**Caged toy quadcopter flown by hand gestures**

**Who it is for**
- A toy company that sells through large retail chains. Its buyers are families with children from 8 up, who fly indoors and find stick transmitters hard.
- The chains reopen the price every year, so motors and cells must be sizes that several suppliers make.

**What it does**
- A small quadcopter in a protective cage follows the tilt of the right hand, which wears a controller and a glove.
- It holds its own height, stays within 3 m above launch, flips on command and obeys out to 6 m.
- The wearer can switch the controller on, take off and land, and hold one more command while the hand flies.

**Targets**
- 100,000 sets a year, at a factory cost of US$15 a set or less.
- Aircraft: at most 205 mm across, 75 mm high and 75 g. Whole set: at most 150 g.
- Controller case: at most 100 x 65 x 25 mm.
- Flight time 0.13 h (about 8 minutes), drawing at most 14 W in steady flight at 3.7 V.
- Controller: 45 minutes on a charge.
- A bump at 1 m/s, taken as 10 N on the cage's edge from any side, must not bring the cage into the rotors.
- A bad landing, taken as a push of 10 N along the floor, must not break anything.
- The flight battery is changed without tools.
- Toy standards EN 71-1 and EN 62115.

**What it must fit**
- A hand 75 mm across the knuckles; a gloved index finger 21 mm across.
- One USB charging lead for everything in the set.

**Who makes it**
- A contract toy factory with its own toolroom, plastics and rubber moulding, metal stamping, die casting, wire forming, sewing, die cutting, printing, electronics assembly and packing. It buys motors, cells, connectors, fasteners and springs.

The designer's answer:

**What has to be lifted, and for how long**

1. **Flying mass about 70 g.** Motors take 14 g, battery 14 g, propellers 1.4 g, electronics 4 g, shells 14 g, cage 15 g and the rest about 7.7 g. Each rotor therefore hovers at 70 / 4 = 17.5 g. A flip needs a good half more than the weight, so I aim at 27 g a rotor: 4 x 27 / 70 = 1.54.

2. **A 3.7 V, 500 mAh pack.** The brief's 14 W for 0.13 h is 1.82 Wh, and this pack holds 1.85 Wh. Hover should need about 3.6 A, or 13.3 W. Over 0.13 h that is 1.73 Wh, which leaves a small reserve.

**Four rotors at toy cost**

3. **Brushed coreless motors, 7 x 20 mm, with the propeller straight on the shaft.** Brushless motors last longer, but each needs six switching transistors where a brushed one needs one. Gears would allow larger, slower propellers, but add gears, shafts and bearings four times over. The cost aim rules out both.

4. **Propellers of 55 mm on a 76 mm square.** Neighbouring discs stay 21 mm apart. Full thrust takes an estimated 1.4 mN m at 26,500 rpm. The motor gives 3.7 V / 5,236 rad/s = 0.71 mN m per amp, so 2.1 A yields 1.5 mN m before friction. That is enough, with little to spare. The motor's own two bushes carry the shaft.

**Keeping the rim off the blades**

5. **One common cage.** Four separate rings, each 3 mm clear of its propeller, would measure about 173 mm across and also fit the limit. They leave the hubs as the highest points, so a failed flip lands on the propellers. A common cage with a 62 mm top ring puts its crown at 67 mm, 18 mm above the hubs. It measures 184.4 mm over the rim.

6. **Deep struts and stays.** In line with the arms the blade tip comes closest: 5.4 mm, measured level, from the strut. A 10 N bump on the rim acts 14.5 mm above the lower hoop, which makes 145 N mm. A round 1.9 mm rod (0.67 mm³) would see 215 MPa and fail. A stay 3 mm deep at the hoop (2.0 mm³) would still see 73 MPa, too much for moist PA6. Every stay is therefore 4.4 mm deep and 2 mm wide along its whole length, and every strut is as deep at the hoop. The stay's 4.9 mm³ brings this to 30 MPa if it carries everything alone. The stays on either side of an arm run 38 degrees off the bump, so they see 145 / cos 38° = 184 N mm, or 38 MPa. The hoops spread part of the load. A 3 mm strut would give way by an estimated 4.2 mm; if this one gave as much, 5.4 - 4.2 = 1.2 mm would be left between strut and blade, still to be tested.

7. **PA6, clipped to the motor pods.** Each clip bends 0.5 mm over about 4.7 mm, a strain near 4%. PA6 takes that; ABS would be overstrained.

**Battery below, so the aircraft needs feet**

8. **The pack slides into a bay under the belly.** Inside the body it would share the height with the board and need a door. Below, it goes in from the nose, a sprung tongue holds it, and a finger pushes it out through a window in the tail.

9. **Two snap-in skids.** The bay hangs to 14 mm above the floor and the pods to 17.5 mm, so without skids the aircraft would stand on its battery. The skids lie 42 mm apart and are 4.4 mm thick, on tenons of 4.2 mm. Their barbs slope, so a broken one pulls out.

**Holding motors and electronics between two shells**

10. **Body and arms split at one seam.** Six ribs in each lower pod grip the can with 0.09 mm of interference. A rubber cushion, squeezed by 0.4 mm, presses it up against the pod's cap. Thrust pulls the same way, so the can cannot work loose. Ledges 0.25 mm below the can bear it while a propeller is pressed on.

11. **A 36 mm octagonal flight board, with a barometer for height.** A foam ring and a tube in the upper shell shield the sensor from rotor wash; slots in the belly let in outside air.

12. **Plugs sized for full thrust.** Four motors at 2.1 A draw 8.4 A, so the battery has a 9 A plug. Each motor has a 3 A plug. Motor leads run inside the arms, pinched by two forks each, clear of the screw bosses and the skids' tenons. Plugging in the battery is the aircraft's only switch.

**A controller that the hand can forget**

13. **A hard case strapped over a plain glove.** Electronics sewn into the glove would put wiring in cloth that stretches. A held wand would occupy the hand. The case takes two 18 mm straps, and the glove holds no wires.

14. **Controls that are not pressed by accident.** A central dome, lit by three lamps, shows the controller's state. The take-off button lies below the line from dome to rim, so a table top cannot press it. The power slider works a detented switch.

15. **The held command sits under the thumb.** A small unit on the index finger carries the button, on an elastic loop of 21 mm. A sheathed lead arches back to the case, with strain reliefs squeezed in both seams.

16. **A 180 mAh cell behind a screwed hatch.** At its 0.2 A peak it lasts 0.18 / 0.2 = 0.9 h. The hatch's screws stay in it when undone, as a toy's battery door needs. The cell's plug lies in an open recess with 5 mm to pinch, and matches the aircraft's, so one USB lead charges both.

**Making**

- Shells, case parts, dial and buttons: injection-moulded ABS. Walls are 1 mm in the aircraft, 1.5 mm in the controller and 1.2 mm in the thumb unit, with about 1 degree of draft. Shells part at their seams.
- Cage, bay and skids: moulded PA6. No cage rod lies over another, so one stepped parting forms it in one shot.
- Propellers: moulded PP, in two hands. Dome: frosted PC. Finger loop: moulded TPE.
- Cushions, barometer ring and cell pads: die-cut and self-adhesive.
- Boards: FR4, reflowed, then fitted with their through-hole parts.
- Glove: two hand panels and two cuff halves in stretch knit, shaped on a form and sewn with 3 mm allowances.
- Bought: motors, cells, switches, lamp, plugs, screws, straps and the finished thumb lead.

**Assembly and service**

1. Stick cushions into the lower shell and press in the motors, like senses on each diagonal.
2. Screw down the tested board, seat the power socket, plug in the motors and lay their leads in the forks.
3. Close with the upper shell and four screws from below. Add the pad, the bay with four screws, and the skids.
4. Clip on the cage, then press on the propellers. The collars cannot pass a fitted propeller, so removing the cage means pulling all four.
5. Slide in the battery and plug it in.
6. Close the thumb unit round its switch, cap and lead, then snap in the loop.
7. Load the controller cover with dial, dome, button, slider and board; plug in the thumb lead, screw on the base, then fit cell and hatch.
8. Sew the glove, thread the straps, pair and test fly.

**Check against the brief**

The closer cage called for below is not in the model that follows yet. It holds up release, and so does the buyer's answer on flips.

- Volume: not shown. The processes suit 100,000 sets a year, but mould cavities and sewing hours have to be worked out with the factory.
- Cost: not costed; a priced parts list has to be set against the US$15 before release. Brushed motors, direct drive and one shared charging lead serve it; the separate cage top called for below adds to it.
- Motors and cells from several suppliers: met; all are common sizes.
- Aircraft size: met, 184.4 mm across of 205 mm allowed, and 67 mm high of 75 mm. Aircraft mass: about 70 g of 75 g, and the set about 135 g of 150 g without its charging lead; both are estimates, to be weighed with that lead and the closer cage called for below.
- Controller case: met, 88 x 57 x 21.5 mm within 100 x 65 x 25 mm.
- Flight time and 14 W: to be tested. At a full 14 W the pack has almost no reserve. If the closer cage brings the aircraft to 75 g, hover takes about 13.3 x (75 / 70)^1.5 = 14.75 W and lasts 1.85 / 14.75 = 0.125 h, which misses both. Mass then has to be saved elsewhere, or a more efficient propeller drawn.
- Controller charge: met, 54 minutes at peak current for the 45 asked.
- Following the hand's tilt, height hold, 3 m ceiling and 6 m range: to be tested; the first three rest on firmware, the last on 31 mm quarter-wave aerials.
- Flips: missed late in the flight. Full thrust holds only to about half charge, and a low pack locks flips out. A question for the buyer: is that acceptable, or is a stronger motor, with a bigger plug, worth its price and mass?
- Three commands: met by slider, take-off button and thumb button.
- 10 N bump: to be tested. The cage's weak spot is where a stay enters its collar, which holds only 40 - 36.8 = 3.2 mm of the stay's 4.4 mm depth, or 2.7 mm³. The bump acts 11.5 mm above the middle of that joint, which makes 115 / 2.7 = 43 MPa in line with an arm and 43 / cos 38° = 55 MPa on either side, if one stay carries everything alone. That is high for moist PA6, so the closer cage called for below needs collars 1.2 mm higher, which hold the whole depth. The knee at the lower hoop comes next, with up to 30 MPa in line with an arm and 38 MPa on either side. A bump between the arms needs its own test.
- 10 N on a foot: to be tested. A split tenon 2.6 mm thick would see about 49 MPa if the shoulder gave no help, which is high for moist PA6, and up to 2 x 49 = 98 MPa if one end of a skid lands first. At 4.2 mm thick the tenons bring this to 98 x (2.6 / 4.2)² = 38 MPa.
- Battery change without tools: met by the sprung tongue, the tail window and a plug with 5 mm to pinch.
- Finger: met by the 21 mm loop. Hand: to be tested. The glove is 75 mm wide inside but only 69 mm between its turned-in seam allowances, so the knit has to stretch there.
- One charging lead: met by the common plug. The lead's charger is set to 0.18 A, 1C for the smaller cell, which could otherwise overheat; the flight pack then takes about 3 h.
- EN 71-1 and EN 62115: missed at the rotors, and otherwise to be tested. Fingers can pass the open lattice, so safety there rests on light PP blades and a current cut-out for jammed rotors. The cage must close in round the rotors until a child's finger cannot reach a blade, with a separate top screwed on after the propellers. Only 75 - 70 = 5 g are left for that; the mass and lost lift have to be worked into thrust and flight time.

design.py (build123d, millimetres) builds the pieces and their assembly, and ends with product, the parts list, where each made piece names the folder of its shop programs. Its other words: bodies: what moves as one, the first standing still; joins: how the copies of a body hold; joints: a tree, each at 0 in the pose drawn; holds_by: the pair that keeps a setting, or hand, or load; cables: drawn only; order: each copy with the way it comes from, and how far; show: about six seconds of the product at work; along: threaded on before the wire is fixed; beside: lies by the product; in_place: wound, tied or threaded where it sits; yearly: how many are made in a year; spec: the ratings, loads, sizes and flows of such a product; drives: what moves each axis; balances: it walks, flies, swims or balances. Part 1 of 2:

FILE: design.py
"""Caged toy quadcopter with its gesture controller and glove."""
import math
from functools import cache

from build123d import *


DRAFT = 1  # degrees
PLAY = 0.15  # a side, where moulded pieces slide or drop together
LEAD_IN = 0.3
SLACK = 0.3  # between two stops, so that tolerances never hold a switch pressed or short of its detent
UP = (Align.CENTER, Align.CENTER, Align.MIN)

# Thread-forming screws: diameter, pilot hole, clearance hole, boss, counterbore
SMALL_D, SMALL_PILOT, SMALL_CLEAR, SMALL_BOSS, SMALL_SINK = 1.4, 1.1, 1.6, 3.2, 3.2
LARGE_D, LARGE_PILOT, LARGE_CLEAR, LARGE_BOSS, LARGE_SINK = 2, 1.6, 2.2, 4.4, 4.3
SPIGOT = 0.6  # depth by which a screw boss enters its partner and locates it

# ---- Aircraft. The nose points to +y, heights are above the soles of the skids.
MOTOR_SPACING = 76
ARM_R = MOTOR_SPACING / math.sqrt(2)
# Rotor: angle of its arm, sense seen from above, angle of its blades
ROTORS = {"front right": (45, 1, -8), "front left": (135, -1, 22), "rear left": (225, 1, -3), "rear right": (315, -1, 35)}
ARM_ANGLE = ROTORS["front right"][0]

WALL = 1
SEAM_Z = 29
# Contours of body and arms: height, flank radius, arm root (along, half width), arm tip (along, half width)
UPPER_ROWS = [(SEAM_Z, 24.5, 28, 7, 53, 4.3), (31, 24.2, 27.7, 6.7, 52, 3.9), (33, 23.5, 27, 6.3, 46.5, 3.2), (35, 22.2, 25.5, 6, 38, 2.9),
              (37, 20, 22.5, 5.5, 29.5, 2.7), (38.7, 16.5, 17.7, 4.7, 21, 2.3), (39.8, 11.5, 11.8, 3.4, 12.6, 1.7), (40.2, 7, 7, 2.2, 7.2, 1.1)]
LOWER_ROWS = [UPPER_ROWS[0], (27.8, 24.3, 27.8, 6.8, 52.8, 4.1), (26.7, 23.7, 27.4, 6.2, 52.3, 3.5), (26, 22.7, 26.8, 5.3, 51.5, 2.6)]
ARM_FLOOR_Z = LOWER_ROWS[-1][0]
BELLY_Z, BELLY_R = 24, 20.8
ARM_SCREW_R, ARM_SCREW_Z, ARM_SCREW_L, ARM_CORE_Z = 38, 27.2, 5, 34
# Forks that pinch each motor's two AWG 28 leads below the seam, before and behind the screw boss
MOTOR_LEAD_D, FORK_REACH, FORK_Y, FORK_Z, FORK_SLOT, FORK_T = 0.6, 3.9, 3.1, 27.7, 1.15, 1

POD_D, POD_FOOT_D, POD_FOOT_Z, POD_WAIST_Z = 12, 10.2, 17.5, 24.5
POD_SHOULDER_Z, POD_NECK_D, POD_TOP_Z, POD_CROWN, POD_EYE_D = 36.5, 9.4, 43.2, 2.6, 3.2
POD_VENTS, VENT_W, VENT_R = 6, 1.6, 3.9
POD_RIB_W, POD_GRIP, POD_LEDGE_R, POD_LEDGE_GAP = 1.2, 0.09, 2.7, 0.25

# Coreless motor 720: can 7 x 20, shaft 1.0
MOTOR_D, MOTOR_L, SHAFT_D, SHAFT_L = 7, 20, 1, 6
MOTOR_Z = 21.3
CUSHION_D, CUSHION_T, CUSHION_SQUEEZE = 4, 2, 0.4
CUSHION_Z = MOTOR_Z - CUSHION_T + CUSHION_SQUEEZE

PROP_Z = 43.9
PROP_BORE, PROP_RELIEF, PROP_LANDS = 0.95, 1.06, 4  # across its lands and between them
HUB_D, HUB_H, HUB_NECK_D, HUB_NECK_H, BLADE_Z = 4.2, 5.3, 3.2, 1.2, 2.7
# Blade sections: radius, chord, pitch angle, thickness
BLADE_ROWS = [(1.2, 2.6, 20, 1.1), (5, 5.8, 21, 1), (10, 8.6, 18, 0.9), (16, 9, 14, 0.8), (22, 7.4, 11, 0.8), (26, 4.8, 9, 0.8), (27.5, 2.4, 8, 0.8)]
CAMBER = 0.04  # of the chord

# Hoops of the cage: radius, height, rod
RIM_R, RIM_Z, RIM_D = 91, 50, 2.4
HOOP_R, HOOP_Z, HOOP_D = 81.5, 35.5, 2.3
CROWN_R, CROWN_Z, CROWN_D = 31, 66, 2.3
STRUTS, STRUT_D = 12, 2.2
RIB_D, RIB_TOP_ANGLE, RIB_FOOT_ANGLE, RIB_MID_Z = 2.1, 35, 7, 57.5
# The stays from the collars, and the struts that go on to the rim, are deeper than wide, and keep the rim off the blades in a bump
STAY_D, KEEL_DEPTH, KEEL_REACH, KEEL_TOP_Z = 2, 4.4, 6.4, 39  # width and depth, start from the motor's axis and its height, which clears the clips
KNEE_D = 4.6
COLLAR_D, COLLAR_H = 14.4, 3.5
CLIP_W, CLIP_T, CLIP_END_Z, BARB_Z, BARB, BARB_RAMP = 3, 1.1, 30.5, 32, 0.5, 0.3

SKID_Y, SKID_T, SKID_TOP_Z, SKID_KNEE_Z, SKID_BAR = 21, 4.4, 22.5, 4.5, 2
SKID_OUTER, SKID_INNER = (22, 25.4, 22), (17.2, 19.6, 17.5)  # half widths at top, knee and foot
# Forked tenons of the skids
TENON_X, TENON_W, TENON_T, TENON_L, TENON_SLOT, TENON_BARB, TENON_PLAY = 19.6, 3.4, 4.2, 5.7, 1.3, 0.45, 0.06

# Lithium polymer pack 752540, with 2 mm for its protection circuit, and the foam pad that presses on each cell
PACK_W, PACK_L, PACK_T, PACK_PLAY = 25, 42, 7.5, 0.35
PAD_W, PAD_L, PAD_T, PAD_SQUEEZE, PACK_PAD_Y = 16, 17, 1.5, 0.5, 2
PACK_Y, PACK_Z = 0.4, BELLY_Z - PAD_T + PAD_SQUEEZE - PACK_T
BAY_FLOOR_Z, BAY_TAIL_Y, BAY_MOUTH_Y = PACK_Z - WALL, PACK_Y - PACK_L / 2 - PACK_PLAY - WALL, PACK_Y + PACK_L / 2 + PACK_PLAY
BAY_FLARE, BAY_FLARE_ANGLE = 1.5, 30
PUSH_W, PUSH_L = 14, 12  # window in the tail, through which a finger pushes the pack out
BAY_SCREW_X, BAY_SCREW_Y, BAY_PIN_Y, BAY_FLANGE_T, PIN_D = 16.5, 8, -3.8, 1.2, 1.5
CATCH_W, CATCH_L, CATCH_T, CATCH_H, CATCH_TIP, CATCH_ROOT = 8, 12, 1.5, 1.4, 4.5, 4

# Flight board and what stands on it
BOARD_T = 1
FLIGHT_W, FLIGHT_CORNER, FLIGHT_NOTCH, FLIGHT_Z = 36, 19.2, (8, 5), SEAM_Z + 0.25
FLIGHT_SCREWS, FLIGHT_PINS, FLIGHT_RESTS = [(-15, 0), (15, 0)], [(-5.4, -15.6), (5.4, -15.6)], [(-6.5, 14), (6.5, 14)]
FLIGHT_SCREW_L = 4
MOTOR_SOCKET_R = 18.8  # of its mouth
POWER_PADS, AERIAL_PAD, BAROMETER_AT = [(-1.5, 9), (1.5, 9)], (-15.5, -5.6), (8.6, 0)
FOAM_D, FOAM_BORE, FOAM_T, FOAM_SQUEEZE = 8, 3.8, 2, 0.55
LAMP_D, LAMP_PITCH, LAMP_Y = 3, 2.5, -19.5

# Connector housings (width, length, height). Motors and thumb lead: Pico-EZmate 1.2 mm, 3 A. Both batteries: BT2.0, 9 A
MICRO_SOCKET, MICRO_PLUG, MICRO_PITCH, MICRO_NOSE_W = (4.2, 4.5, 1.4), (3.2, 3.4, 1.1), 1.2, 2
BT_SOCKET, BT_PLUG, BT_PITCH = (6.6, 6.5, 4.4), (5.4, 9, 3.2), 2
PLUG_OUT = 5  # what stands out of the socket to be pinched
PLUG_SLACK = (BT_PLUG[1] - PLUG_OUT) / 2  # straight lead behind a battery plug, which rolls round its bend as the plug is drawn
PLUG_GRIP = 0.04
BATTERY_PLUS = -1  # side of the plus contact along the plug's own x, key up: alike on both batteries, since one charger serves both
MOTOR_PLUS = -1  # side of a motor socket's plus contact, pin 1, along the arm's y
SNOUT_L = 5.2
POWER_Y, POWER_Z, POWER_EAR = 26, ARM_FLOOR_Z + WALL, (1, 1.2)  # mouth and underside of the lead's socket, and its ears

# ---- Controller. Its origin lies under the middle of the dial, +y toward the fingers.
CASE_WALL = 1.5
CASE_SEAM_Z, DECK_Z, DIAL_Z = 5, 15, 16.5
# Contours: height, half width, half length, fullness
COVER_ROWS = [(CASE_SEAM_Z, 35, 28.5, 2.8), (8.5, 34.4, 28.3, 2.7), (12, 32.2, 27.7, 2.45), (15.3, 28.6, 26.6, 2.2), (17.5, 25.7, 25.7, 2)]
BASE_ROWS = [COVER_ROWS[0], (2.5, 34.7, 28.2, 2.8), (0, 33.7, 27.2, 2.8)]
SCOOP_R, SCOOP_X, SCOOP_Z = 20, 43.3, 26.9
DIAL_D, DIAL_T = 49, 1
DOME_D, DOME_RISE, DOME_WALL, DOME_FLANGE_D = 23, 4, 1.3, 26
BUTTON_R, BUTTON_ANGLE, BUTTON_D, BUTTON_TOP_Z, KEY_FLANGE = 20, 130, 6.5, 17.7, 1
SLIDER_X, SLIDER_W, SLIDER_TOP_Z, SLIDER_TRAVEL = -20.5, 4, 18.5, 2
LUG_X, LUG_ANGLE, LUG_L, LUG_T, BAR_W, SLOT_W = 41.5, 10, 23, 4, 4.6, 2
STRAP_W, STRAP_T, STRAP_Y = 18, 1.2, 10.9
STRAP_LENGTHS = {1: 280, -1: 270}  # round the hand and both bars, with a sewn lap of 27 and a tail of 70
CASE_SCREWS, CASE_SCREW_Z, CASE_SCREW_L, CASE_CORE_Z = [(x, y) for x in (-27.5, 27.5) for y in (-11, 11)], 2.8, 6, 12.2

# Controller board, switches and cell
CONTROL_D, CONTROL_Z, CONTROL_SCREW_R, CONTROL_SCREW_ANGLES, CONTROL_SCREW_L = 50, 9, 21, (30, 220, 315), 5
CONTROL_PIN, CONTROL_REST, CONTROL_AERIAL_PAD = (21, 3), (-9, 4), (-7, -22)
DOCK_X, DOCK_Y, DOCK_W, DOCK_TOP_Z, DOCK_WALL = 8, 16.5, 30, 12, 1.1  # recess round the cell's plug: middle, back wall, width, brow
CELL_SOCKET_AT, THUMB_SOCKET_AT = (DOCK_X, 19), (-11.5, 18.6)  # their mouths
CELL_LEAD_D, CHANNEL_W, CHANNEL_H, TONGUE_W, LEAD_PINCH = 0.8, 3.4, 0.9, 6, 0.1
THUMB_LEAD_D, THUMB_CORE_D = 2, 0.6
GROMMET_D, GROMMET_L, GROMMET_FLANGE, GROMMET_SQUEEZE = 3.2, 1.6, (4.2, 0.8), 0.2
LEAD_Y, LEAD_ANGLE = 27.1, 6.5  # where the thumb lead crosses the wall, and how the wall lies there
TACT, TACT_PLUNGER, TACT_TRAVEL = (4.2, 3.2, 1.8), (2, 0.7), 0.25
SLIDE_SWITCH, LEVER_W, LEVER_H = (3.6, 9, 3.5), 1.5, 2  # JS202011CQN, lever on top
CELL_W, CELL_L, CELL_T, CELL_Y = 20, 27, 5, -3  # lithium polymer cell 502025 with its protection circuit
WELL_WALL, WELL_Z = 1.2, CASE_WALL + CELL_T + PAD_T - PAD_SQUEEZE
HATCH_W, HATCH_R, HATCH_Y, HATCH_SCREW_L = 35, 8, -5.5, 8
HATCH_NECK_D, HATCH_NECK_L, HATCH_HOLE = 1.5, 4.6, 1.8  # undone, a screw leaves its boss before its thread meets the hatch, and hangs there by its neck
HATCH_SCREWS = [(-13.3, 4), (13.3, 4), (0, -19.8)]

# Thumb unit: across, along the finger, depth of each shell
THUMB_W, THUMB_L, THUMB_H, THUMB_CORNER, THUMB_WALL = 11, 29, 8, 2.5, 1.2
THUMB_SCREW_Y = 8
CAP_L, CAP_W, CAP_OUT = 13, 7, 1.4
THUMB_TACT, THUMB_PLUNGER, THUMB_TRAVEL = (6, 6, 3.5), (3.5, 0.8), 0.3
THUMB_PIN, THUMB_PIN_PITCH, THUMB_PIN_Z = (0.7, 2.5, 0.3), 4.5, 1
FINGER_D, LOOP_T, LOOP_W, LOOP_Y = 21, 1.2, 6, 11
LOOP_LUG_W, LOOP_NECK, LOOP_HEAD, LOOP_GRIP = 4, 3, 4.4, 0.1

# Here each panel takes its shape on the form before it is sewn, with its seam allowance turned in
# ---- Glove. Its origin lies in the seam plane under the dial. Rows: y, left edge, right edge, height, fullness
CLOTH = 1
ALLOWANCE = 3  # along every seam, lying face to face with the next panel's
STITCH_W, STITCH_DEPTH = 1, 0.3
SEAM_TUCK = 0.4  # by which a turned seam draws the cloth in
HEM_Y = -95  # the hem's row of stitches
THUMB_SEAM = [(-47, -16), (-53, -21.5), (-55.5, -31), (-55, -39), (-52.5, -47)]
HAND_H = 15
WRIST = (-74, -44.5, 23.5, 18, 2.3)
CUFF_ROWS = [(-104, -43, 22, 17, 2.3), (-89, -44.2, 23.2, 17.7, 2.3), WRIST]
PALM_ROWS = [WRIST, (-62, -43.5, 24, 16.8, 2.4), (-47, -43, 26.7, 15.7, 2.7), (-31, -41.5, 30.6, HAND_H, 3), (-15, -41, 34, HAND_H, 3.2), (1, -41, 36, HAND_H, 3.2),
             (14, -38, 36, HAND_H, 3.2), (24, -29, 34.5, 14.6, 3), (33, -20, 32, 13, 2.7), (40, -14, 29, 10, 2.4), (44, -8, 25, 5.5, 2)]
FINGER_ROWS = {
    "thumb": [(-68, -38, -24, 7, 2), (-56, -48, -20, 12, 2), (-44, -57, -20, 13.5, 2), (-31, -65, -28, 13.5, 2), (-18, -74.5, -43, 13, 2), (-5, -81, -50, 12, 2),
              (8, -83.5, -62.8, 11, 2), (23, -82, -64, 9.5, 2)],
    "index": [(3, -35, -19, 7, 2), (15, -44.5, -23, 10.3, 2), (27, -48.5, -27.5, 10.5, 2), (36, -48.7, -27.7, 10.5, 2), (47, -55, -33, 10.5, 2), (59, -60, -38, 10.3, 2), (72, -62.7, -41.5, 9.8, 2)],
    "middle": [(12, -20, -4, 7, 2), (24, -24, -3, 11, 2), (36, -25.6, -3, 11.5, 2), (47, -29.5, -5.5, 11.5, 2), (59, -33, -9.8, 11.2, 2), (71, -36.8, -14.3, 10.7, 2), (84, -39.5, -19, 10, 2)],
    "ring": [(14, 1, 16, 7, 2), (29, -1, 18, 11, 2), (44, -3.6, 17.3, 11.2, 2), (57, -8, 14.8, 11, 2), (68, -11.5, 12.3, 10.6, 2), (79, -13.2, 9.5, 10, 2)],
    "little": [(4, 19, 31, 6, 2), (17, 19, 37.8, 9.5, 2), (31, 19, 38, 9.8, 2), (44, 18.4, 36.3, 9.3, 2), (54, 16.8, 33, 8.8, 2), (63, 15, 29.8, 8, 2)],
}
# Gussets between the fingers: the angle by which each is turned, and its rows
WEBS = [(0, [(-38, -46, -18, 12.6, 3), (-26, -54, -20, 11.5, 3.5), (-14, -62, -22, 9, 4)]), (0, [(14, -36, -6, 9.6, 3), (21, -38, -7, 9.3, 3.5), (28, -40, -8, 8.4, 4)]),
        (11, [(30, -8, 33, 8.8, 3), (38, -8, 33.5, 8.3, 3.5), (47, -8, 34, 7.2, 4)])]
FINGER_TIPS = {"thumb": (-72, 34.5), "index": (-54.5, 83.5), "middle": (-31, 95), "ring": (-3, 90.5), "little": (21, 72)}
# Left and right edges of the hand under each strap, in the controller's frame
STRAP_SPANS, STRAP_FULLNESS = {1: (-45.8, 38), -1: (-40.6, 37.6)}, 3.6

HAND = Pos(-192, 72, 135) * Rot(0, 0, 35) * Rot(78, 0, 0) * Rot(0, 0, -5)
CASE = HAND * Pos(-1, -0.5, HAND_H) * Rot(0, 0, -6)
THUMB = HAND * Pos(-55.3, 20.5, 0)


def polar(r, angle, z=0):
    return Vector(r * math.cos(math.radians(angle)), r * math.sin(math.radians(angle)), z)


def lean(height):
    """What a drafted wall of that height leans."""
    return abs(height) * math.tan(math.radians(DRAFT))


def profile(points, plane=Plane.XZ):
    """A closed polygon; on the default plane its points are (radius, height)."""
    with BuildSketch(plane) as sketch:
        Polygon(*points, align=None)
    return sketch.sketch


def post(d, root, tip, mode=Mode.ADD):
    """A drafted round at the current places, d across at its tip."""
    wide, low = d / 2 + lean(tip - root), min(root, tip)
    with Locations((0, 0, low)):
        Cone(*((wide, d / 2) if root < tip else (d / 2, wide)), abs(tip - root), align=UP, mode=mode)


def bore(d, mouth, floor, lead=LEAD_IN, drafted=False):
    """A hole at the current places, with a lead-in at its mouth; a drafted one is d across half way down."""
    way, more = math.copysign(1, floor - mouth), 0.35 * lean(floor - mouth) * drafted
    wall = [(d / 2 + more + lead, mouth), (d / 2 + more, mouth + way * lead)] if lead else [(d / 2 + more, mouth)]
    add(turned([(0, mouth), *wall, (d / 2 - more, floor), (0, floor)]), mode=Mode.SUBTRACT)


def turned(points):
    """A solid of revolution about z through (radius, height) points."""
    with BuildPart() as solid:
        revolve(profile(points), Axis.Z)
    return solid.part


def block(width, length, root, tip, radius=0, taper=DRAFT):
    """A drafted block about z, width x length at its root."""
    with BuildPart() as solid:
        with BuildSketch(Plane.XY.offset(root)):
            RectangleRounded(width, length, radius) if radius else Rectangle(width, length)
        extrude(amount=tip - root, taper=taper)
    return solid.part


def at_arms(r=0):
    """Places on the four arms, x pointing outward."""
    return PolarLocations(r, 4, ARM_ANGLE)


# ======================================================================== aircraft
def star(row, inset=0, rise=0):
    """One contour of the body with its four arms."""
    z, flank, root, root_w, tip, tip_w = row
    shoulder = polar(flank * 1.01, 30)
    side = [(tip, tip_w), ((root + tip) / 2, (root_w + tip_w) / 2), (root, root_w), (shoulder.X, shoulder.Y)]
    arm = [Vector(u, -v) for u, v in reversed(side)] + [Vector(tip + tip_w / 4, 0)] + [Vector(u, v) for u, v in side] + [polar(flank, 45)]
    poles = [p.rotate(Axis.Z, angle) for angle, _, _ in ROTORS.values() for p in arm]
    ways = [(b - a).normalized() for a, b in zip(poles[-1:] + poles, poles[1:] + poles[:1])]
    poles = [p + Vector(-w.Y, w.X) * inset + Vector(0, 0, z + rise) for p, w in zip(poles, ways)]
    poles = poles[2:] + poles[:2]
    return Face(Wire([Edge.make_bspline(poles, range(len(poles) + 1), 3, periodic=True)]))


@cache
def hull(side, depth=0):
    """Body and arms above (1) or below (-1) the seam, that deep under the skin."""
    with BuildPart() as solid:
        loft([star(row, 0.9 * depth, -side * depth) for row in (UPPER_ROWS if side > 0 else LOWER_ROWS)])
        if side < 0:
            rim = BELLY_R - depth
            add(turned([(0, BELLY_Z + depth), (rim - 0.4, BELLY_Z + depth), (rim, BELLY_Z + depth + 0.4), (rim + 0.5, ARM_FLOOR_Z + depth + 0.5), (0, ARM_FLOOR_Z + depth + 0.5)]))
    return solid.part


def pod_cap():
    """Outside of a pod above the seam."""
    shoulder, neck = POD_D / 2 - 2 * lean(POD_SHOULDER_Z - SEAM_Z), POD_NECK_D / 2
    with BuildPart() as solid:
        with BuildSketch(Plane.XZ) as section:
            Polygon((0, SEAM_Z), (POD_D / 2, SEAM_Z), (shoulder, POD_SHOULDER_Z), (neck, POD_SHOULDER_Z), (neck - lean(POD_TOP_Z - POD_SHOULDER_Z), POD_TOP_Z), (0, POD_TOP_Z), align=None)
            fillet(section.vertices().group_by(Axis.Y)[-1].sort_by(Axis.X)[-1], POD_CROWN)
        revolve(axis=Axis.Z)
    return solid.part


def pod_cap_room(more=0):
    """Room for the top of the motor, with a funnel that leads it into the neck."""
    wide, can, step = POD_D / 2 - WALL + more, MOTOR_D / 2 + 0.05 + more, POD_SHOULDER_Z - WALL + more
    top = MOTOR_Z + MOTOR_L
    return turned([(0, SEAM_Z - 2), (wide + 2 * lean(2), SEAM_Z - 2), (wide - 2 * lean(step - SEAM_Z), step), (can + 0.5, step), (can + lean(top - step), step + 0.4), (can, top + more), (0, top + more)])


def pod_cup(depth=0):
    """A pod below the seam, that deep under the skin."""
    top, foot = POD_D / 2 - depth, POD_FOOT_D / 2 - depth
    return turned([(0, SEAM_Z + depth), (top, SEAM_Z + depth), (top - lean(SEAM_Z + depth - POD_WAIST_Z), POD_WAIST_Z), (foot, POD_FOOT_Z + 0.8 + depth * 0.6),
                   (foot - 0.8 + depth * 0.4, POD_FOOT_Z + depth), (0, POD_FOOT_Z + depth)])


def pod_vents():
    """Cooling slots, open to the foot of the pod."""
    return [Rot(0, 0, k * 360 / POD_VENTS) * Pos(VENT_R + 2, 0) * block(4, VENT_W + 0.2, POD_FOOT_Z - 1, POD_WAIST_Z) for k in range(POD_VENTS)]


def clip_windows():
    """Notches in a pod's cap under which the cage's clips catch."""
    return [Pos(0, side * POD_D / 2) * block(CLIP_W + 0.5, 3.6, SEAM_Z - 1, BARB_Z) for side in (1, -1)]


def snout(end, taper):
    """From the seam to the height end, the block in the nose that holds the power lead's socket."""
    return Pos(0, POWER_Y - 0.4 - SNOUT_L / 2) * block(BT_SOCKET[0] + 2 * (POWER_EAR[0] + WALL + PLAY), SNOUT_L, SEAM_Z, end, 1, taper)


def socket_seat():
    """Seat of that socket, with grooves for its ears."""
    width, length, height = BT_SOCKET
    with BuildPart() as solid:
        with Locations((0, POWER_Y - length / 2)):
            for end in (POWER_Z, POWER_Z + height + 0.05):
                add([block(width + 0.2, length + 4, SEAM_Z, end), block(width + 2 * POWER_EAR[0] + 0.2, POWER_EAR[1] + 0.2, SEAM_Z, end)])
    return solid.part


def lamp_hole():
    with BuildPart() as solid:
        with BuildSketch(Plane.XZ.offset(-LAMP_Y + 2)):
            with Locations((0, SEAM_Z)):
                Circle(LAMP_D / 2 + 0.08)
        extrude(amount=5)
    return solid.part


def make_upper_shell():
    foam_top = FLIGHT_Z + BOARD_T + FOAM_T - FOAM_SQUEEZE
    with BuildPart() as inside:
        with at_arms(ARM_SCREW_R):
            post(SMALL_BOSS, SEAM_Z + 8, SEAM_Z - SPIGOT)
        with Locations(BAROMETER_AT):  # a blind tube presses on the foam ring and roofs the barometer
            post(FOAM_D - 1.8, SEAM_Z + 12, foam_top)
            post(FOAM_BORE + 0.4, foam_top, SEAM_Z + 12, Mode.SUBTRACT)
        add(snout(SEAM_Z + 10, -DRAFT))
        add(hull(1, WALL * 0.6), mode=Mode.INTERSECT)
    with BuildPart() as shell:
        add(hull(1))
        with at_arms(ARM_R):
            add(pod_cap())
        add(snout(POWER_Z + BT_SOCKET[2] + WALL, DRAFT))
        add(hull(1, WALL), mode=Mode.SUBTRACT)
        add(inside.part)
        with at_arms(ARM_R):
            add([pod_cap_room(), *clip_windows()], mode=Mode.SUBTRACT)
            bore(POD_EYE_D, POD_TOP_Z + 1, POD_SHOULDER_Z, 0)
        with at_arms(ARM_SCREW_R):
            bore(SMALL_PILOT, SEAM_Z - SPIGOT, ARM_CORE_Z, 0.15, True)
        add([socket_seat(), lamp_hole()], mode=Mode.SUBTRACT)
    return shell.part


def motor_ribs():
    """Crush ribs that centre and grip the can, the post under its cushion, and ledges that bear it while a propeller is pushed on."""
    grip, floor = (MOTOR_D - POD_GRIP) / 2, POD_FOOT_Z + WALL / 2
    outer = POD_D / 2 - WALL / 2
    top, seat = SEAM_Z - 0.5, MOTOR_Z + 2.5
    with BuildPart() as ribs:
        with PolarLocations(outer, POD_VENTS, 180 / POD_VENTS):
            add(block(outer, POD_RIB_W, floor, top, 0, 0.7 * DRAFT))
        revolve(profile([(grip - 0.1, floor), (POD_FOOT_D / 2 - 0.9, floor), (outer - 0.1, POD_WAIST_Z), (outer, top), (grip + 0.5, top), (grip + lean(top - 1 - seat), top - 1), (grip, seat), (grip, MOTOR_Z)]),
                Axis.Z, mode=Mode.INTERSECT)
        post(CUSHION_D - 1, floor, CUSHION_Z)
        with PolarLocations(POD_LEDGE_R + 0.6, 4, -90, 4 * 360 / POD_VENTS):
            add(block(1.2, POD_RIB_W - 0.1, floor, MOTOR_Z - POD_LEDGE_GAP, 0, 0.7 * DRAFT))
    return ribs.part


def skid_sockets():
    return GridLocations(2 * TENON_X, 2 * SKID_Y, 2, 2)


def mortise():
    """Through hole for a skid's tenon, with a lead-in."""
    play = TENON_PLAY + 0.6 * lean(TENON_L)
    width, length = TENON_W + 2 * play, TENON_T + 2 * play
    with BuildPart() as solid:
        add(block(width, length, SKID_TOP_Z, SKID_TOP_Z + TENON_L, 0, 0.6 * DRAFT))
        add(block(width + 2 * LEAD_IN, length + 2 * LEAD_IN, SKID_TOP_Z, SKID_TOP_Z + 2 * LEAD_IN, 0, 45))
    return solid.part


def socket_ribs():
    """Ribs that tie the skids' sockets to the walls of the arms and to the screw bosses."""
    socket, top = Vector(TENON_X, SKID_Y), SKID_TOP_Z + TENON_L - 0.2
    with BuildPart() as ribs:
        with at_arms(socket.length):
            add(block(WALL, 20, ARM_FLOOR_Z + 0.4, top))
        with at_arms((socket.length + ARM_SCREW_R) / 2):
            add(block(ARM_SCREW_R - socket.length, WALL, ARM_FLOOR_Z + 0.4, top))
        add(hull(-1, WALL * 0.6), mode=Mode.INTERSECT)
    return ribs.part


def lead_forks():
    """Slotted ribs that hold the motor's leads in the gutter beside each screw boss while the shell is closed."""
    foot, top, half = ARM_FLOOR_Z + 0.4, SEAM_Z - 0.1, FORK_SLOT / 2
    slot = [(half, FORK_Z), (half, top - LEAD_IN), (half + LEAD_IN, top)]
    outline = [(2.6, top), (2.6, foot), (-1.6, foot), (-1.6, top), *[(-y, z) for y, z in reversed(slot)], *slot]
    with BuildPart() as fork:
        extrude(profile(outline, Plane.YZ), FORK_T / 2, both=True)
    with BuildPart() as forks:
        with at_arms(ARM_SCREW_R):
            with Locations((-FORK_REACH, FORK_Y), (FORK_REACH, FORK_Y)):
                add(fork.part)
        add(hull(-1, WALL * 0.6), mode=Mode.INTERSECT)
    return forks.part


def bay_screws():
    return GridLocations(2 * BAY_SCREW_X, 2 * BAY_SCREW_Y, 2, 2)


def bay_pins():
    return Locations((-BAY_SCREW_X, BAY_PIN_Y), (BAY_SCREW_X, BAY_PIN_Y))


def make_lower_shell():
    floor = BELLY_Z + WALL / 2
    with BuildPart() as shell:
        add(hull(-1))
        with at_arms(ARM_R):
            add(pod_cup())
        add(hull(-1, WALL), mode=Mode.SUBTRACT)
        with at_arms(ARM_R):
            add([pod_cup(WALL), *pod_vents()], mode=Mode.SUBTRACT)
            add(motor_ribs())
        add(snout(ARM_FLOOR_Z - 0.2, 0))
        add([socket_seat(), lamp_hole()], mode=Mode.SUBTRACT)
        add(socket_ribs())
        add(lead_forks())
        with skid_sockets():
            add([block(TENON_W + 2.8, TENON_T + 2.8, ARM_FLOOR_Z + 0.4, end, 1.2, taper) for end, taper in ((SKID_TOP_Z, DRAFT), (SKID_TOP_Z + TENON_L, 0))])
            add(mortise(), mode=Mode.SUBTRACT)
        # Screw bosses, posts and pins
        with at_arms(ARM_SCREW_R):
            post(SMALL_BOSS + 2.2, ARM_FLOOR_Z + 0.4, SEAM_Z)
            bore(SMALL_BOSS + 0.2, SEAM_Z, SEAM_Z - SPIGOT, 0.1)
            bore(SMALL_SINK, ARM_FLOOR_Z - 1, ARM_SCREW_Z, 0)
            bore(SMALL_CLEAR, ARM_FLOOR_Z, SEAM_Z, 0)
        with Locations(FLIGHT_SCREWS):
            post(SMALL_BOSS, floor, FLIGHT_Z)
            bore(SMALL_PILOT, FLIGHT_Z, FLIGHT_Z + BOARD_T - FLIGHT_SCREW_L - 0.7, 0.15, True)
        with Locations(FLIGHT_PINS + FLIGHT_RESTS):
            post(PIN_D + 0.9, floor, FLIGHT_Z)
        with Locations(FLIGHT_PINS):
            add(pin(FLIGHT_Z, 1.5))
        with bay_screws():
            post(SMALL_BOSS, floor, BELLY_Z + 4)
            bore(SMALL_PILOT, BELLY_Z, BELLY_Z + 5, 0.15)
        with bay_pins():
            bore(PIN_D + PLAY, BELLY_Z, BELLY_Z + 2, 0.2)
        with Locations((0, -12, BELLY_Z - 1), (0, -9, BELLY_Z - 1)):  # outside air reaches the barometer
            Box(6, 1.2, 3, align=UP, mode=Mode.SUBTRACT)
    return shell.part


def pin(root, length):
    """A locating pin with a lead-in."""
    tip, r = root + length, PIN_D / 2
    return turned([(0, root), (r, root), (r, tip - math.copysign(LEAD_IN, length)), (r - LEAD_IN, tip), (0, tip)])


def rod(d, *points):
    """A round rod, arched through three points."""
    with BuildPart() as solid:
        with BuildLine() as path:
            ThreePointArc(*points)
        with BuildSketch(Plane(path.line @ 0, z_dir=path.line % 0)):
            Circle(d / 2)
        sweep()
    return solid.part


def arch(start, end, mid_z):
    middle = (start + end) / 2
    return start, Vector(middle.X, middle.Y, mid_z), end


def rib_points(side):
    return arch(polar(CROWN_R, side * RIB_TOP_ANGLE, CROWN_Z), polar(HOOP_R, side * RIB_FOOT_ANGLE, HOOP_Z), RIB_MID_Z)


def collar_opening():
    """Bore of a collar, with the windows through which the mould forms the barbs."""
    top, clip = POD_SHOULDER_Z + COLLAR_H, COLLAR_D / 2 - CLIP_T
    with BuildPart() as solid:
        with BuildSketch(Plane.XY.offset(BARB_Z)):
            Circle(POD_NECK_D / 2 + 0.02)
            Rectangle(CLIP_W, 2 * (clip - lean(top - BARB_Z)))
        extrude(amount=top + 1 - BARB_Z, taper=-DRAFT)
    return solid.part


def collar():
    """A ring with two clips; the ramps on their barbs draw it down on the pod, and let go under a firm pull."""
    outer, top = COLLAR_D / 2, POD_SHOULDER_Z + COLLAR_H
    inner = outer - CLIP_T - 0.2
    clip = [(inner, POD_SHOULDER_Z + 1), (outer - 0.05, POD_SHOULDER_Z + 1), (outer - 0.2, CLIP_END_Z), (inner + 0.1, CLIP_END_Z),
            (inner - BARB, BARB_Z - BARB_RAMP - 0.2), (inner - BARB, BARB_Z - BARB_RAMP), (inner, BARB_Z)]
    with BuildPart() as solid:
        revolve(profile([(0, POD_SHOULDER_Z), (outer, POD_SHOULDER_Z), (outer, top - 0.5), (outer - 0.5, top), (0, top)]), Axis.Z)
        for side in (1, -1):
            extrude(profile([(side * y, z) for y, z in clip], Plane.YZ), CLIP_W / 2 - 0.1, both=True)
        add(collar_opening(), mode=Mode.SUBTRACT)
    return solid.part


def keel(angle):
    """At that angle to an arm, the deep stay from its collar to the lower hoop, and the strut that goes on from its knee to the rim."""
    knee, head = polar(HOOP_R, angle, HOOP_Z), polar(RIM_R, angle, RIM_Z)
    along = Vector(knee.X - ARM_R, knee.Y).normalized()
    with BuildPart() as solid:
        for at in (Vector(ARM_R, 0, KEEL_TOP_Z) + along * KEEL_REACH, knee):
            with BuildSketch(Plane(at, x_dir=(0, 0, 1), z_dir=along)):
                SlotOverall(KEEL_DEPTH, STAY_D)
        loft()
        for at, depth in ((knee, KEEL_DEPTH), (head, STRUT_D + 0.1)):
            with BuildSketch(Plane(at, x_dir=polar(1, angle + 90), z_dir=head - knee)):
                SlotOverall(depth, STRUT_D, rotation=90)
        loft()
        with Locations(knee):
            Sphere(KNEE_D / 2)
    return solid.part


def make_cage():
    flare = math.degrees(math.atan2(RIM_Z - HOOP_Z, RIM_R - HOOP_R))
    with BuildPart() as cage:
        for radius, height, d, toward_rods in ((RIM_R, RIM_Z, RIM_D, flare + 180), (HOOP_R, HOOP_Z, HOOP_D, flare), (CROWN_R, CROWN_Z, CROWN_D, 0)):
            with BuildSketch(Plane.XZ):
                with Locations(Location((radius, height), toward_rods)):
                    Circle(d / 2)
            revolve(axis=Axis.Z)
        with at_arms():
            add([keel(k * 360 / STRUTS) for k in (-1, 0, 1)])
        with PolarLocations(0, 4):
            add([rod(RIB_D, *rib_points(side)) for side in (1, -1)])
        with at_arms(ARM_R):
            add(collar())
    return cage.part


def camber_line(row, sense):
    """Trailing edge, crest and leading edge of a blade section, as (y, z)."""
    _, chord, pitch, thickness = row
    half = (chord - thickness) / 2
    points = [Vector(-half, -CAMBER * chord / 2), Vector(0, CAMBER * chord / 2), Vector(half, -CAMBER * chord / 2)]
    return [(sense * p.X, BLADE_Z + p.Y) for p in (p.rotate(Axis.Z, pitch) for p in points)]


def propeller(sense):
    """Two blades on a hub whose blind bore grips a 1.0 mm motor shaft on four lands."""
    with BuildPart() as blade:
        for row in BLADE_ROWS:
            with BuildSketch(Plane.YZ.offset(row[0])):
                SlotArc(Edge.make_three_point_arc(*camber_line(row, sense)), row[3])
        loft()
    hub, neck = HUB_D / 2, HUB_NECK_D / 2
    with BuildPart() as prop:
        revolve(profile([(0, 0), (neck, 0), (neck, HUB_NECK_H - 0.4), (hub, HUB_NECK_H), (hub, HUB_H - 1.3), (hub - 0.05, HUB_H - 0.4), (hub - 0.45, HUB_H), (0, HUB_H)]), Axis.Z)
        with PolarLocations(0, 2):
            add(blade.part)
        with BuildSketch():
            Circle(PROP_RELIEF / 2)
            RegularPolygon(PROP_BORE / 2, PROP_LANDS, major_radius=False, mode=Mode.INTERSECT)
        extrude(amount=MOTOR_Z + MOTOR_L + SHAFT_L - PROP_Z, mode=Mode.SUBTRACT)
        Cone(PROP_RELIEF / 2 + LEAD_IN, PROP_RELIEF / 2 - 0.1, LEAD_IN + 0.1, align=UP, mode=Mode.SUBTRACT)
    return prop.part


def make_propeller_a():
    return propeller(-1)


def make_propeller_b():
    return propeller(1)


def make_skid():
    """A frame whose forked tenons snap through the lower shell; their barbs slope, so that it can be pulled out and replaced."""
    side, seat = TENON_W / 2, SKID_TOP_Z + TENON_L
    prong = [(side, SKID_TOP_Z), (side, seat - TENON_PLAY / 2), (side + TENON_BARB, seat + (TENON_BARB - TENON_PLAY) / 2), (side + TENON_BARB, seat + 0.6), (side - 0.2, seat + 1.8)]
    heights = (SKID_TOP_Z, SKID_KNEE_Z)
    half = [*zip(SKID_OUTER, (*heights, 0))][::-1] + [*zip(SKID_INNER, (*heights, SKID_BAR))]
    with BuildPart() as skid:
        with BuildSketch(Plane.XZ) as outline:
            Polygon(*half, *[(-x, z) for x, z in reversed(half)], align=None)
            fillet(outline.vertices().filter_by_position(Axis.Y, -1, SKID_KNEE_Z + 1), 2)
        extrude(amount=SKID_T / 2, both=True)
        sides = skid.faces().filter_by(Axis.Y).edges()
        fillet(sides.filter_by_position(Axis.Z, -1, SKID_TOP_Z - 1), 0.6)
        with BuildSketch(Plane.XZ):
            with GridLocations(2 * TENON_X, 0, 2, 1):
                Polygon(*prong, *[(-x, z) for x, z in reversed(prong)], align=None)
                with Locations((0, seat + 1)):
                    SlotOverall(2 * TENON_L, TENON_SLOT, 90, mode=Mode.SUBTRACT)
        extrude(amount=TENON_T / 2, both=True)
    return skid.part


def bay_outline(out, z):
    """Plan of the bay, that far outside its channel: it takes the whole pack, and its mouth flares to lead the pack in."""
    side, tail = PACK_W / 2 + PACK_PLAY + out, BAY_TAIL_Y + WALL - out
    flare_l = BAY_FLARE / math.tan(math.radians(BAY_FLARE_ANGLE))
    mouth = [(side + BAY_FLARE, BAY_MOUTH_Y + flare_l)] if out >= WALL else [(side + 2 * BAY_FLARE, BAY_MOUTH_Y + 2 * flare_l)]
    half = [(side, tail), (side, BAY_MOUTH_Y), *mouth]
    with BuildSketch(Plane.XY.offset(z)) as plan:
        Polygon(*half, *[(-x, y) for x, y in reversed(half)], align=None)
        fillet(plan.vertices().group_by(Axis.Y)[0], 0.3 + out)
    return plan.sketch


def bay_channel(out=0):
    with BuildPart() as solid:
        extrude(bay_outline(out, PACK_Z - out), BELLY_Z + 1 - PACK_Z, taper=-DRAFT)
    return solid.part


def push_window():
    """Open from the belly down through tail wall and floor."""
    return Pos(0, BAY_TAIL_Y) * block(PUSH_W, 2 * PUSH_L, BAY_FLOOR_Z - 1, BELLY_Z + 1, 4, -DRAFT)


def make_battery_bay():
    height, under = BELLY_Z - BAY_FLOOR_Z, PACK_Z - CATCH_T
    root, tip, crest = BAY_MOUTH_Y - CATCH_L, BAY_MOUTH_Y + CATCH_TIP, PACK_Z + CATCH_H
    with BuildPart() as bay:
        extrude(bay_outline(WALL, BAY_FLOOR_Z), height, taper=-DRAFT)
        chamfer(bay.edges().group_by(Axis.Z)[0], 0.4)
        add(block(2 * BAY_SCREW_X + 5, 2 * BAY_SCREW_Y + 5, BELLY_Z, BELLY_Z - BAY_FLANGE_T, 2.4))
        add([bay_channel(), push_window()], mode=Mode.SUBTRACT)
        # A tongue in the floor snaps up behind the pack, higher than the pack can lift
        with Locations((0, root - CATCH_ROOT / 2)):
            add(block(2 * CATCH_W, CATCH_ROOT, BAY_FLOOR_Z, under))
        with Locations((0, root + CATCH_L, under)):
            with GridLocations(CATCH_W + 1.2, 0, 2, 1):
                Box(1.2, 2 * CATCH_L, CATCH_T, align=UP, mode=Mode.SUBTRACT)
        catch = [(root - 1, under), (tip, under), (tip, PACK_Z - 0.1), (BAY_MOUTH_Y + 1, crest), (BAY_MOUTH_Y + 0.25, crest), (BAY_MOUTH_Y, crest - 0.25), (BAY_MOUTH_Y, PACK_Z), (root - 1, PACK_Z)]
        extrude(profile(catch, Plane.YZ), CATCH_W / 2, both=True)
        with bay_screws():
            bore(SMALL_CLEAR, BELLY_Z, BAY_FLOOR_Z, 0)
        with bay_pins():
            add(pin(BELLY_Z, 1.4))
    return bay.part


def make_cushion():
    with BuildPart() as cushion:
        Cylinder(CUSHION_D / 2, CUSHION_T, align=UP)
    return cushion.part


def make_barometer_foam():
    """A ring stuck to the board round the barometer: the sensor's vent stays bare and breathes through the ring's open cells."""
    with BuildPart() as foam:
        Cylinder(FOAM_D / 2, FOAM_T, align=UP)
        Hole(FOAM_BORE / 2)
    return foam.part


def make_flight_board():
    with BuildPart() as board:
        with BuildSketch() as outline:
            Rectangle(FLIGHT_W, FLIGHT_W)
            Rectangle(2 * FLIGHT_CORNER, 2 * FLIGHT_CORNER, rotation=ARM_ANGLE, mode=Mode.INTERSECT)
            with Locations((0, FLIGHT_W / 2)):
                Rectangle(FLIGHT_NOTCH[0], 2 * FLIGHT_NOTCH[1], mode=Mode.SUBTRACT)
            fillet(outline.vertices(), 1)
        extrude(amount=BOARD_T)
        with Locations(FLIGHT_SCREWS + FLIGHT_PINS):
            Hole((SMALL_CLEAR + 0.1) / 2)
    return board.part


# ======================================================================== bought parts
def make_motor_can():
    """Can, end cap and the magnet that stands inside the winding."""
    r, bush = MOTOR_D / 2, SHAFT_D / 2 + 0.02
    with BuildPart() as can:
        revolve(profile([(bush, 0), (r - LEAD_IN, 0), (r, LEAD_IN), (r, MOTOR_L - LEAD_IN), (r - LEAD_IN, MOTOR_L), (bush, MOTOR_L), (bush, 5), (r - 1, 5), (r - 1, MOTOR_L - 1.5),
                         (r - 0.35, MOTOR_L - 1.5), (r - 0.35, 2.5), (bush, 2.5)]), Axis.Z)
    return can.part


def make_motor_rotor():
    """Shaft, commutator disc and cup winding."""
    r, shaft, top = MOTOR_D / 2, SHAFT_D / 2, MOTOR_L + SHAFT_L
    with BuildPart() as rotor:
        revolve(profile([(0, 1), (shaft, 1), (shaft, 2.6), (r - 0.5, 2.6), (r - 0.5, MOTOR_L - 2.5), (r - 0.85, MOTOR_L - 2.5), (r - 0.85, 4.2), (shaft, 4.2), (shaft, top - 0.15), (shaft - 0.15, top), (0, top)]), Axis.Z)
    return rotor.part


def pouch(width, length, thickness):
    with BuildPart() as cell:
        Box(width, length, thickness, align=UP)
        fillet(cell.edges().filter_by(Axis.Y), 1.5)
    return cell.part


def make_battery():
    return pouch(PACK_W, PACK_L, PACK_T)


def make_cell():
    return pouch(CELL_W, CELL_L, CELL_T)


def battery_plug_body(less=0):
    """A keyed plug as it sits in a socket whose mouth is at the origin and faces +y."""
    width, length, height = BT_PLUG
    with BuildPart() as housing:
        with Locations((0, PLUG_OUT - length / 2, BT_SOCKET[2] / 2)):
            Box(width - less, length, height - less)
            with Locations((0, 0, (height - less) / 2)):
                Box(width / 4, length, 0.5)
    return housing.part


def battery_socket(ears=False):
    width, length, height = BT_SOCKET
    with BuildPart() as housing:
        with Locations((0, -length / 2)):
            Box(width, length, height, align=UP)
            if ears:
                Box(width + 2 * POWER_EAR[0], POWER_EAR[1], height, align=UP)
        add(battery_plug_body(PLUG_GRIP), mode=Mode.SUBTRACT)
    return housing.part


def micro_plug_body(less=0):
    """It is pressed down into its socket, keyed by the nose from which its wires leave toward +y."""
    width, length, height = MICRO_PLUG
    with BuildPart() as housing:
        with BuildSketch(Plane.XY.offset(MICRO_SOCKET[2] - height)):
            with Locations((0, -MICRO_SOCKET[1] / 2)):
                Rectangle(width - less, length - less)
                Rectangle(MICRO_NOSE_W, MICRO_SOCKET[1] / 2, align=(Align.CENTER, Align.MIN))
        extrude(amount=height)
    return housing.part


def make_micro_socket():
    with BuildPart() as housing:
        with Locations((0, -MICRO_SOCKET[1] / 2)):
            Box(*MICRO_SOCKET, align=UP)
        add(micro_plug_body(PLUG_GRIP), mode=Mode.SUBTRACT)
    return housing.part


def make_micro_plug():
    return micro_plug_body()


def make_power_socket():
    return battery_socket(ears=True)


def make_cell_socket():
    return battery_socket()


def make_battery_plug():
    return battery_plug_body()


def make_grommet():
    """Strain relief, moulded onto the sheath of the thumb lead; its origin lies in the middle of its neck."""
    bore_r, neck, flange, end = THUMB_LEAD_D / 2, GROMMET_D / 2, GROMMET_FLANGE[0] / 2, GROMMET_L / 2 + GROMMET_FLANGE[1]
    half = [(neck, GROMMET_L / 2), (flange, GROMMET_L / 2), (flange, end - 0.4), (flange - 0.4, end), (bore_r, end)]
    with BuildPart() as grommet:
        revolve(profile(half + [(r, -z) for r, z in reversed(half)]), Axis.Z)
    return grommet.part


def make_lamp():
    with BuildPart() as lamp:
        with BuildSketch(Plane.XZ) as section:
            Polygon((0, 0), (1.9, 0), (1.9, 1), (LAMP_D / 2, 1), (LAMP_D / 2, 5.16), (0, 5.16), align=None)
            fillet(section.vertices().group_by(Axis.Y)[-1].sort_by(Axis.X)[-1], 1.45)
        revolve(axis=Axis.Z)
        with Locations((-LAMP_PITCH / 2, 0, -4), (LAMP_PITCH / 2, 0, -4)):
            Box(0.5, 0.5, 4, align=UP)
    return lamp.part


def screw(d, length):
    """Pan-head thread-forming screw with a cross recess."""
    head, high = 0.95 * d, 0.83 * d
    with BuildPart() as solid:
        revolve(profile([(0, -length), (0.1 * d, -length), (d / 2, 0.8 * d - length), (d / 2, 0), (head, 0), (head, 0.48 * d), (0.67 * d, high), (0, high)]), Axis.Z)
        with Locations((0, 0, high)):
            with PolarLocations(0, 2, 0, 180):
                Box(d, 0.22 * d, 0.9 * d, mode=Mode.SUBTRACT)
    return solid.part


def make_hatch_screw():
    """Countersunk thread-forming screw with a cross recess; its neck turns freely in the hatch, and its thread keeps it there."""
    r, neck = LARGE_D / 2, HATCH_NECK_D / 2
    head = r + 0.9
    with BuildPart() as solid:
        revolve(profile([(0, -HATCH_SCREW_L), (0.5, -HATCH_SCREW_L), (r, 0.7 - HATCH_SCREW_L), (r, -HATCH_NECK_L), (neck, r - neck - HATCH_NECK_L), (neck, neck - head), (head, 0), (0, 0)]), Axis.Z)
        with PolarLocations(0, 2, 0, 180):
            Box(1.7, 0.4, 1.4, mode=Mode.SUBTRACT)
    return solid.part


# ======================================================================== controller
def quadrant(a, b, fullness, steps=5):
    """Points of a superellipse from (a, 0) up to, but without, (0, b)."""
    turns = [k * math.pi / 2 / steps for k in range(steps)]
    reach = [(math.cos(t) ** fullness + math.sin(t) ** fullness) ** (-1 / fullness) for t in turns]
    return [(a * r * math.cos(t), b * r * math.sin(t)) for t, r in zip(turns, reach)]


def oval(z, a, b, fullness):
    """One contour of the controller's case."""
    half = quadrant(a, b, fullness) + [(-y, x) for x, y in quadrant(b, a, fullness)]
    points = [(x, y, z) for x, y in half + [(-x, -y) for x, y in half]]
    points = points[2:] + points[:2]
    return Face(Wire([Edge.make_spline(points, periodic=True, parameters=list(range(len(points) + 1)))]))


@cache
def case_body(side, depth=0):
    """The case above (1) or below (-1) its seam, that deep under the skin."""
    rows = COVER_ROWS if side > 0 else BASE_ROWS
    with BuildPart() as solid:
        loft([oval(z - side * depth * (0.7 if side > 0 else 1), a - 0.95 * depth, b - 0.95 * depth, n) for z, a, b, n in rows])
        if side > 0:
            with Locations((-SCOOP_X, 0, SCOOP_Z), (SCOOP_X, 0, SCOOP_Z)):
                Cylinder(SCOOP_R + depth, 2 * DIAL_D, rotation=(90, 0, 0), mode=Mode.SUBTRACT)
            if depth:
                split(bisect_by=Plane.XY.offset(DIAL_Z - depth), keep=Keep.BOTTOM)
    return solid.part


def control_screws():
    return [tuple(polar(CONTROL_SCREW_R, angle))[:2] for angle in CONTROL_SCREW_ANGLES]

def dock(end, wall=0):
    """From the seam to the height end, the walled recess at the finger end, open ahead and underneath, in which the cell's plug is pinched for charging."""
    return Pos(DOCK_X, DOCK_Y + DOCK_W / 2) * block(DOCK_W + 2 * wall, DOCK_W + 2 * wall, CASE_SEAM_Z, end, 1 + wall, -DRAFT / 2 if wall else DRAFT)


def socket_notch():
    """Gap in the back wall of the dock, which the cell's socket fills."""
    with BuildPart() as solid:
        with Locations((DOCK_X, DOCK_Y - DOCK_WALL / 2)):
            for end in (CONTROL_Z + PLAY, CONTROL_Z - BT_SOCKET[2] - PLAY):
                add(block(BT_SOCKET[0] + 2 * PLAY + 0.1, 2 * DOCK_WALL, CASE_SEAM_Z, end))
    return solid.part


def lead_place():
    """Where the thumb lead leaves the case, on the seam, z pointing outward."""
    return Pos(THUMB_SOCKET_AT[0], LEAD_Y, CASE_SEAM_Z) * Rot(0, 0, LEAD_ANGLE) * Rot(-90, 0, 0)


def lead_notch(place):
    """Seat that squeezes a grommet of the thumb lead, half in each of two shells."""
    with BuildPart() as solid:
        with Locations(place):
            Cylinder((GROMMET_D - GROMMET_SQUEEZE) / 2, 3 * GROMMET_L)
    return solid.part


def make_cover():
    top = CONTROL_Z + BOARD_T
    with BuildPart() as inside:  # walls of the dock, bosses and the board's pin
        add(dock(DIAL_Z, DOCK_WALL))
        add(dock(DIAL_Z), mode=Mode.SUBTRACT)
        with Locations(CASE_SCREWS):
            post(LARGE_BOSS, DIAL_Z, CASE_SEAM_Z - SPIGOT)
        add(case_body(1, CASE_WALL / 2), mode=Mode.INTERSECT)
        with Locations(control_screws()):
            post(LARGE_BOSS, DECK_Z + 0.5, top)
        with Locations(CONTROL_PIN):
            post(PIN_D + 1, DECK_Z + 0.5, top)
            add(pin(top, -1.5))
    with BuildPart() as cover:
        add(case_body(1))
        add(case_body(1, CASE_WALL), mode=Mode.SUBTRACT)
        add(inside.part)
        bore(DIAL_D + 2 * PLAY, DIAL_Z + 2 * DIAL_T, DIAL_Z, 0)
        add(key_holes(DECK_Z - 1, DIAL_Z + 1), mode=Mode.SUBTRACT)
        with Locations(CASE_SCREWS):
            bore(LARGE_PILOT, CASE_SEAM_Z - SPIGOT, CASE_CORE_Z, drafted=True)
        with Locations(control_screws()):
            bore(LARGE_PILOT, top, CONTROL_Z + CONTROL_SCREW_L + 1, drafted=True)
        add([dock(DOCK_TOP_Z), socket_notch(), lead_notch(lead_place())], mode=Mode.SUBTRACT)
    return cover.part


def key_holes(low, high, play=0.2):
    """Holes for the light dome, the take-off button and the power slider."""
    with BuildPart() as solid:
        with BuildSketch(Plane.XY.offset(low)):
            Circle(DOME_D / 2 + PLAY)
            with Locations(polar(BUTTON_R, BUTTON_ANGLE)):
                Circle(BUTTON_D / 2 + play)
            with Locations((SLIDER_X, 0)):
                RectangleRounded(SLIDER_W + 2 * play, SLIDER_W + SLIDER_TRAVEL + SLACK + 2 * play, 0.4)
        extrude(amount=high - low)
    return solid.part


def make_dial():
    with BuildPart() as dial:
        Cylinder(DIAL_D / 2, DIAL_T, align=UP)
        add(key_holes(0, DIAL_T, SLACK), mode=Mode.SUBTRACT)
    return dial.part


def lug_bars():
    """Places of the four bars round which the straps loop, x pointing outward."""
    return [Location((0, 0, 0), turn) * Location((LUG_X, 0, 0), side * LUG_ANGLE) * Pos(0, side * STRAP_Y) for turn in (0, 180) for side in (1, -1)]


def well(depth=0):
    """The cell's well, the channel that takes its lead to the dock, and the recess for the hatch that covers both, grown by depth."""
    start = CELL_Y + CELL_L / 2 - 1
    with BuildPart() as solid:
        with Locations((DOCK_X, (start + DOCK_Y + 1) / 2)):
            add(block(TONGUE_W + 2 * (PLAY + depth), DOCK_Y + 1 - start, 0.5 if depth else -0.5, CASE_WALL + depth, 0, 0))
            add(block(CHANNEL_W + 2 * depth, DOCK_Y + 1 - start, CASE_WALL, CASE_WALL + CHANNEL_H + depth))
        with Locations((0, HATCH_Y)):
            add(block(HATCH_W + 2 * (PLAY + depth), HATCH_W + 2 * (PLAY + depth), 0.5 if depth else -0.5, CASE_WALL + depth, HATCH_R + PLAY + depth, 0))
        with Locations((0, CELL_Y)):
            add(block(CELL_W + 1 + 2 * depth, CELL_L + 1 + 2 * depth, CASE_WALL, WELL_Z + depth, 0.8 + depth))
    return solid.part


def make_base():
    tip = Vector(LUG_X + BAR_W / 2, 0)
    corner = tip + polar(LUG_L, 90 + LUG_ANGLE)
    side = [(COVER_ROWS[0][1] / 2, -LUG_L - 2.5), (corner.X, -corner.Y), (tip.X, 0), (corner.X, corner.Y), (COVER_ROWS[0][1] / 2, LUG_L + 2.5)]
    floor = CASE_WALL / 2
    with BuildPart() as dock_wall:
        add(dock(0, DOCK_WALL))
        add(case_body(-1, CASE_WALL / 2), mode=Mode.INTERSECT)
    with BuildPart() as base:
        with BuildSketch(Plane.XY.offset(CASE_SEAM_Z - LUG_T)) as lugs:
            Polygon(*side, *[(-x, -y) for x, y in side], align=None)
            fillet(lugs.vertices().filter_by(lambda v: abs(v.X) > LUG_L and abs(v.Y) > 1), 2.5)
            with Locations([bar * Pos(-(BAR_W + SLOT_W) / 2, 0) for bar in lug_bars()]):
                RectangleRounded(SLOT_W, STRAP_W + 0.4, 0.6, mode=Mode.SUBTRACT)
        extrude(amount=LUG_T)
        chamfer(base.faces().filter_by(Axis.Z).edges(), 0.55)
        add(case_body(-1))
        add(case_body(-1, CASE_WALL), mode=Mode.SUBTRACT)
        add([well(WELL_WALL), dock_wall.part])
        with Locations(CONTROL_REST):  # props the board beside the button
            post(2, WELL_Z + WELL_WALL / 2, CONTROL_Z)
        with Locations(HATCH_SCREWS):
            post(LARGE_BOSS, CASE_WALL + WELL_WALL / 2, HATCH_SCREW_L + SLACK)
        add([well(), dock(-1), socket_notch(), lead_notch(lead_place())], mode=Mode.SUBTRACT)
        with Locations(HATCH_SCREWS):
            bore(LARGE_CLEAR, CASE_WALL, HATCH_NECK_L)
            bore(LARGE_PILOT, HATCH_NECK_L, CONTROL_Z)
        with Locations(CASE_SCREWS):
            post(LARGE_SINK + 2.2, floor, CASE_SEAM_Z)
            bore(LARGE_BOSS + 0.2, CASE_SEAM_Z, CASE_SEAM_Z - SPIGOT, 0.1)
            bore(LARGE_SINK, 0, CASE_SCREW_Z, 0)
            bore(LARGE_CLEAR, 0, CASE_SEAM_Z, 0)
    return base.part


def make_hatch():
    """Cover of the cell's well. A rib on its tongue pinches the cell's lead in the channel, and its holes are under the screws' threads."""
    start, end = CELL_Y + CELL_L / 2 - 1, DOCK_Y - PLAY
    with BuildPart() as hatch:
        with BuildSketch():
            with Locations((0, HATCH_Y)):
                RectangleRounded(HATCH_W, HATCH_W, HATCH_R)
            with Locations((DOCK_X, (start + end) / 2)):
                RectangleRounded(TONGUE_W, end - start, 0.5)
        extrude(amount=CASE_WALL)
        with Locations((DOCK_X, (start + end) / 2)):
            add(block(CHANNEL_W - 2 * PLAY, 1.2, CASE_WALL, CASE_WALL + CHANNEL_H - CELL_LEAD_D + LEAD_PINCH))
        with Locations(HATCH_SCREWS):
            bore(HATCH_HOLE, 0, CASE_WALL, 1)
    return hatch.part


def make_light_dome():
    """A frosted window whose skirt stands on the board round the three lamps."""
    foot, top = CONTROL_Z + BOARD_T, DIAL_Z + DIAL_T
    outer, inner, flange = DOME_D / 2, DOME_D / 2 - DOME_WALL, DOME_FLANGE_D / 2
    with BuildPart() as dome:
        with BuildSketch(Plane.XZ):
            with BuildLine():
                Polyline((inner - lean(top - foot), top - 0.5), (inner, foot), (outer - lean(DECK_Z - foot), foot), (outer, DECK_Z - 1.2), (flange, DECK_Z - 1.2), (flange, DECK_Z), (outer, DECK_Z), (outer, top))
                TangentArc((0, top + DOME_RISE), (outer, top), tangent=(1, 0))
                Line((0, top + DOME_RISE), (0, top + DOME_RISE - DOME_WALL))
                TangentArc((0, top + DOME_RISE - DOME_WALL), (inner - lean(top - foot), top - 0.5), tangent=(1, 0))
            make_face()
        revolve(axis=Axis.Z)
    return dome.part
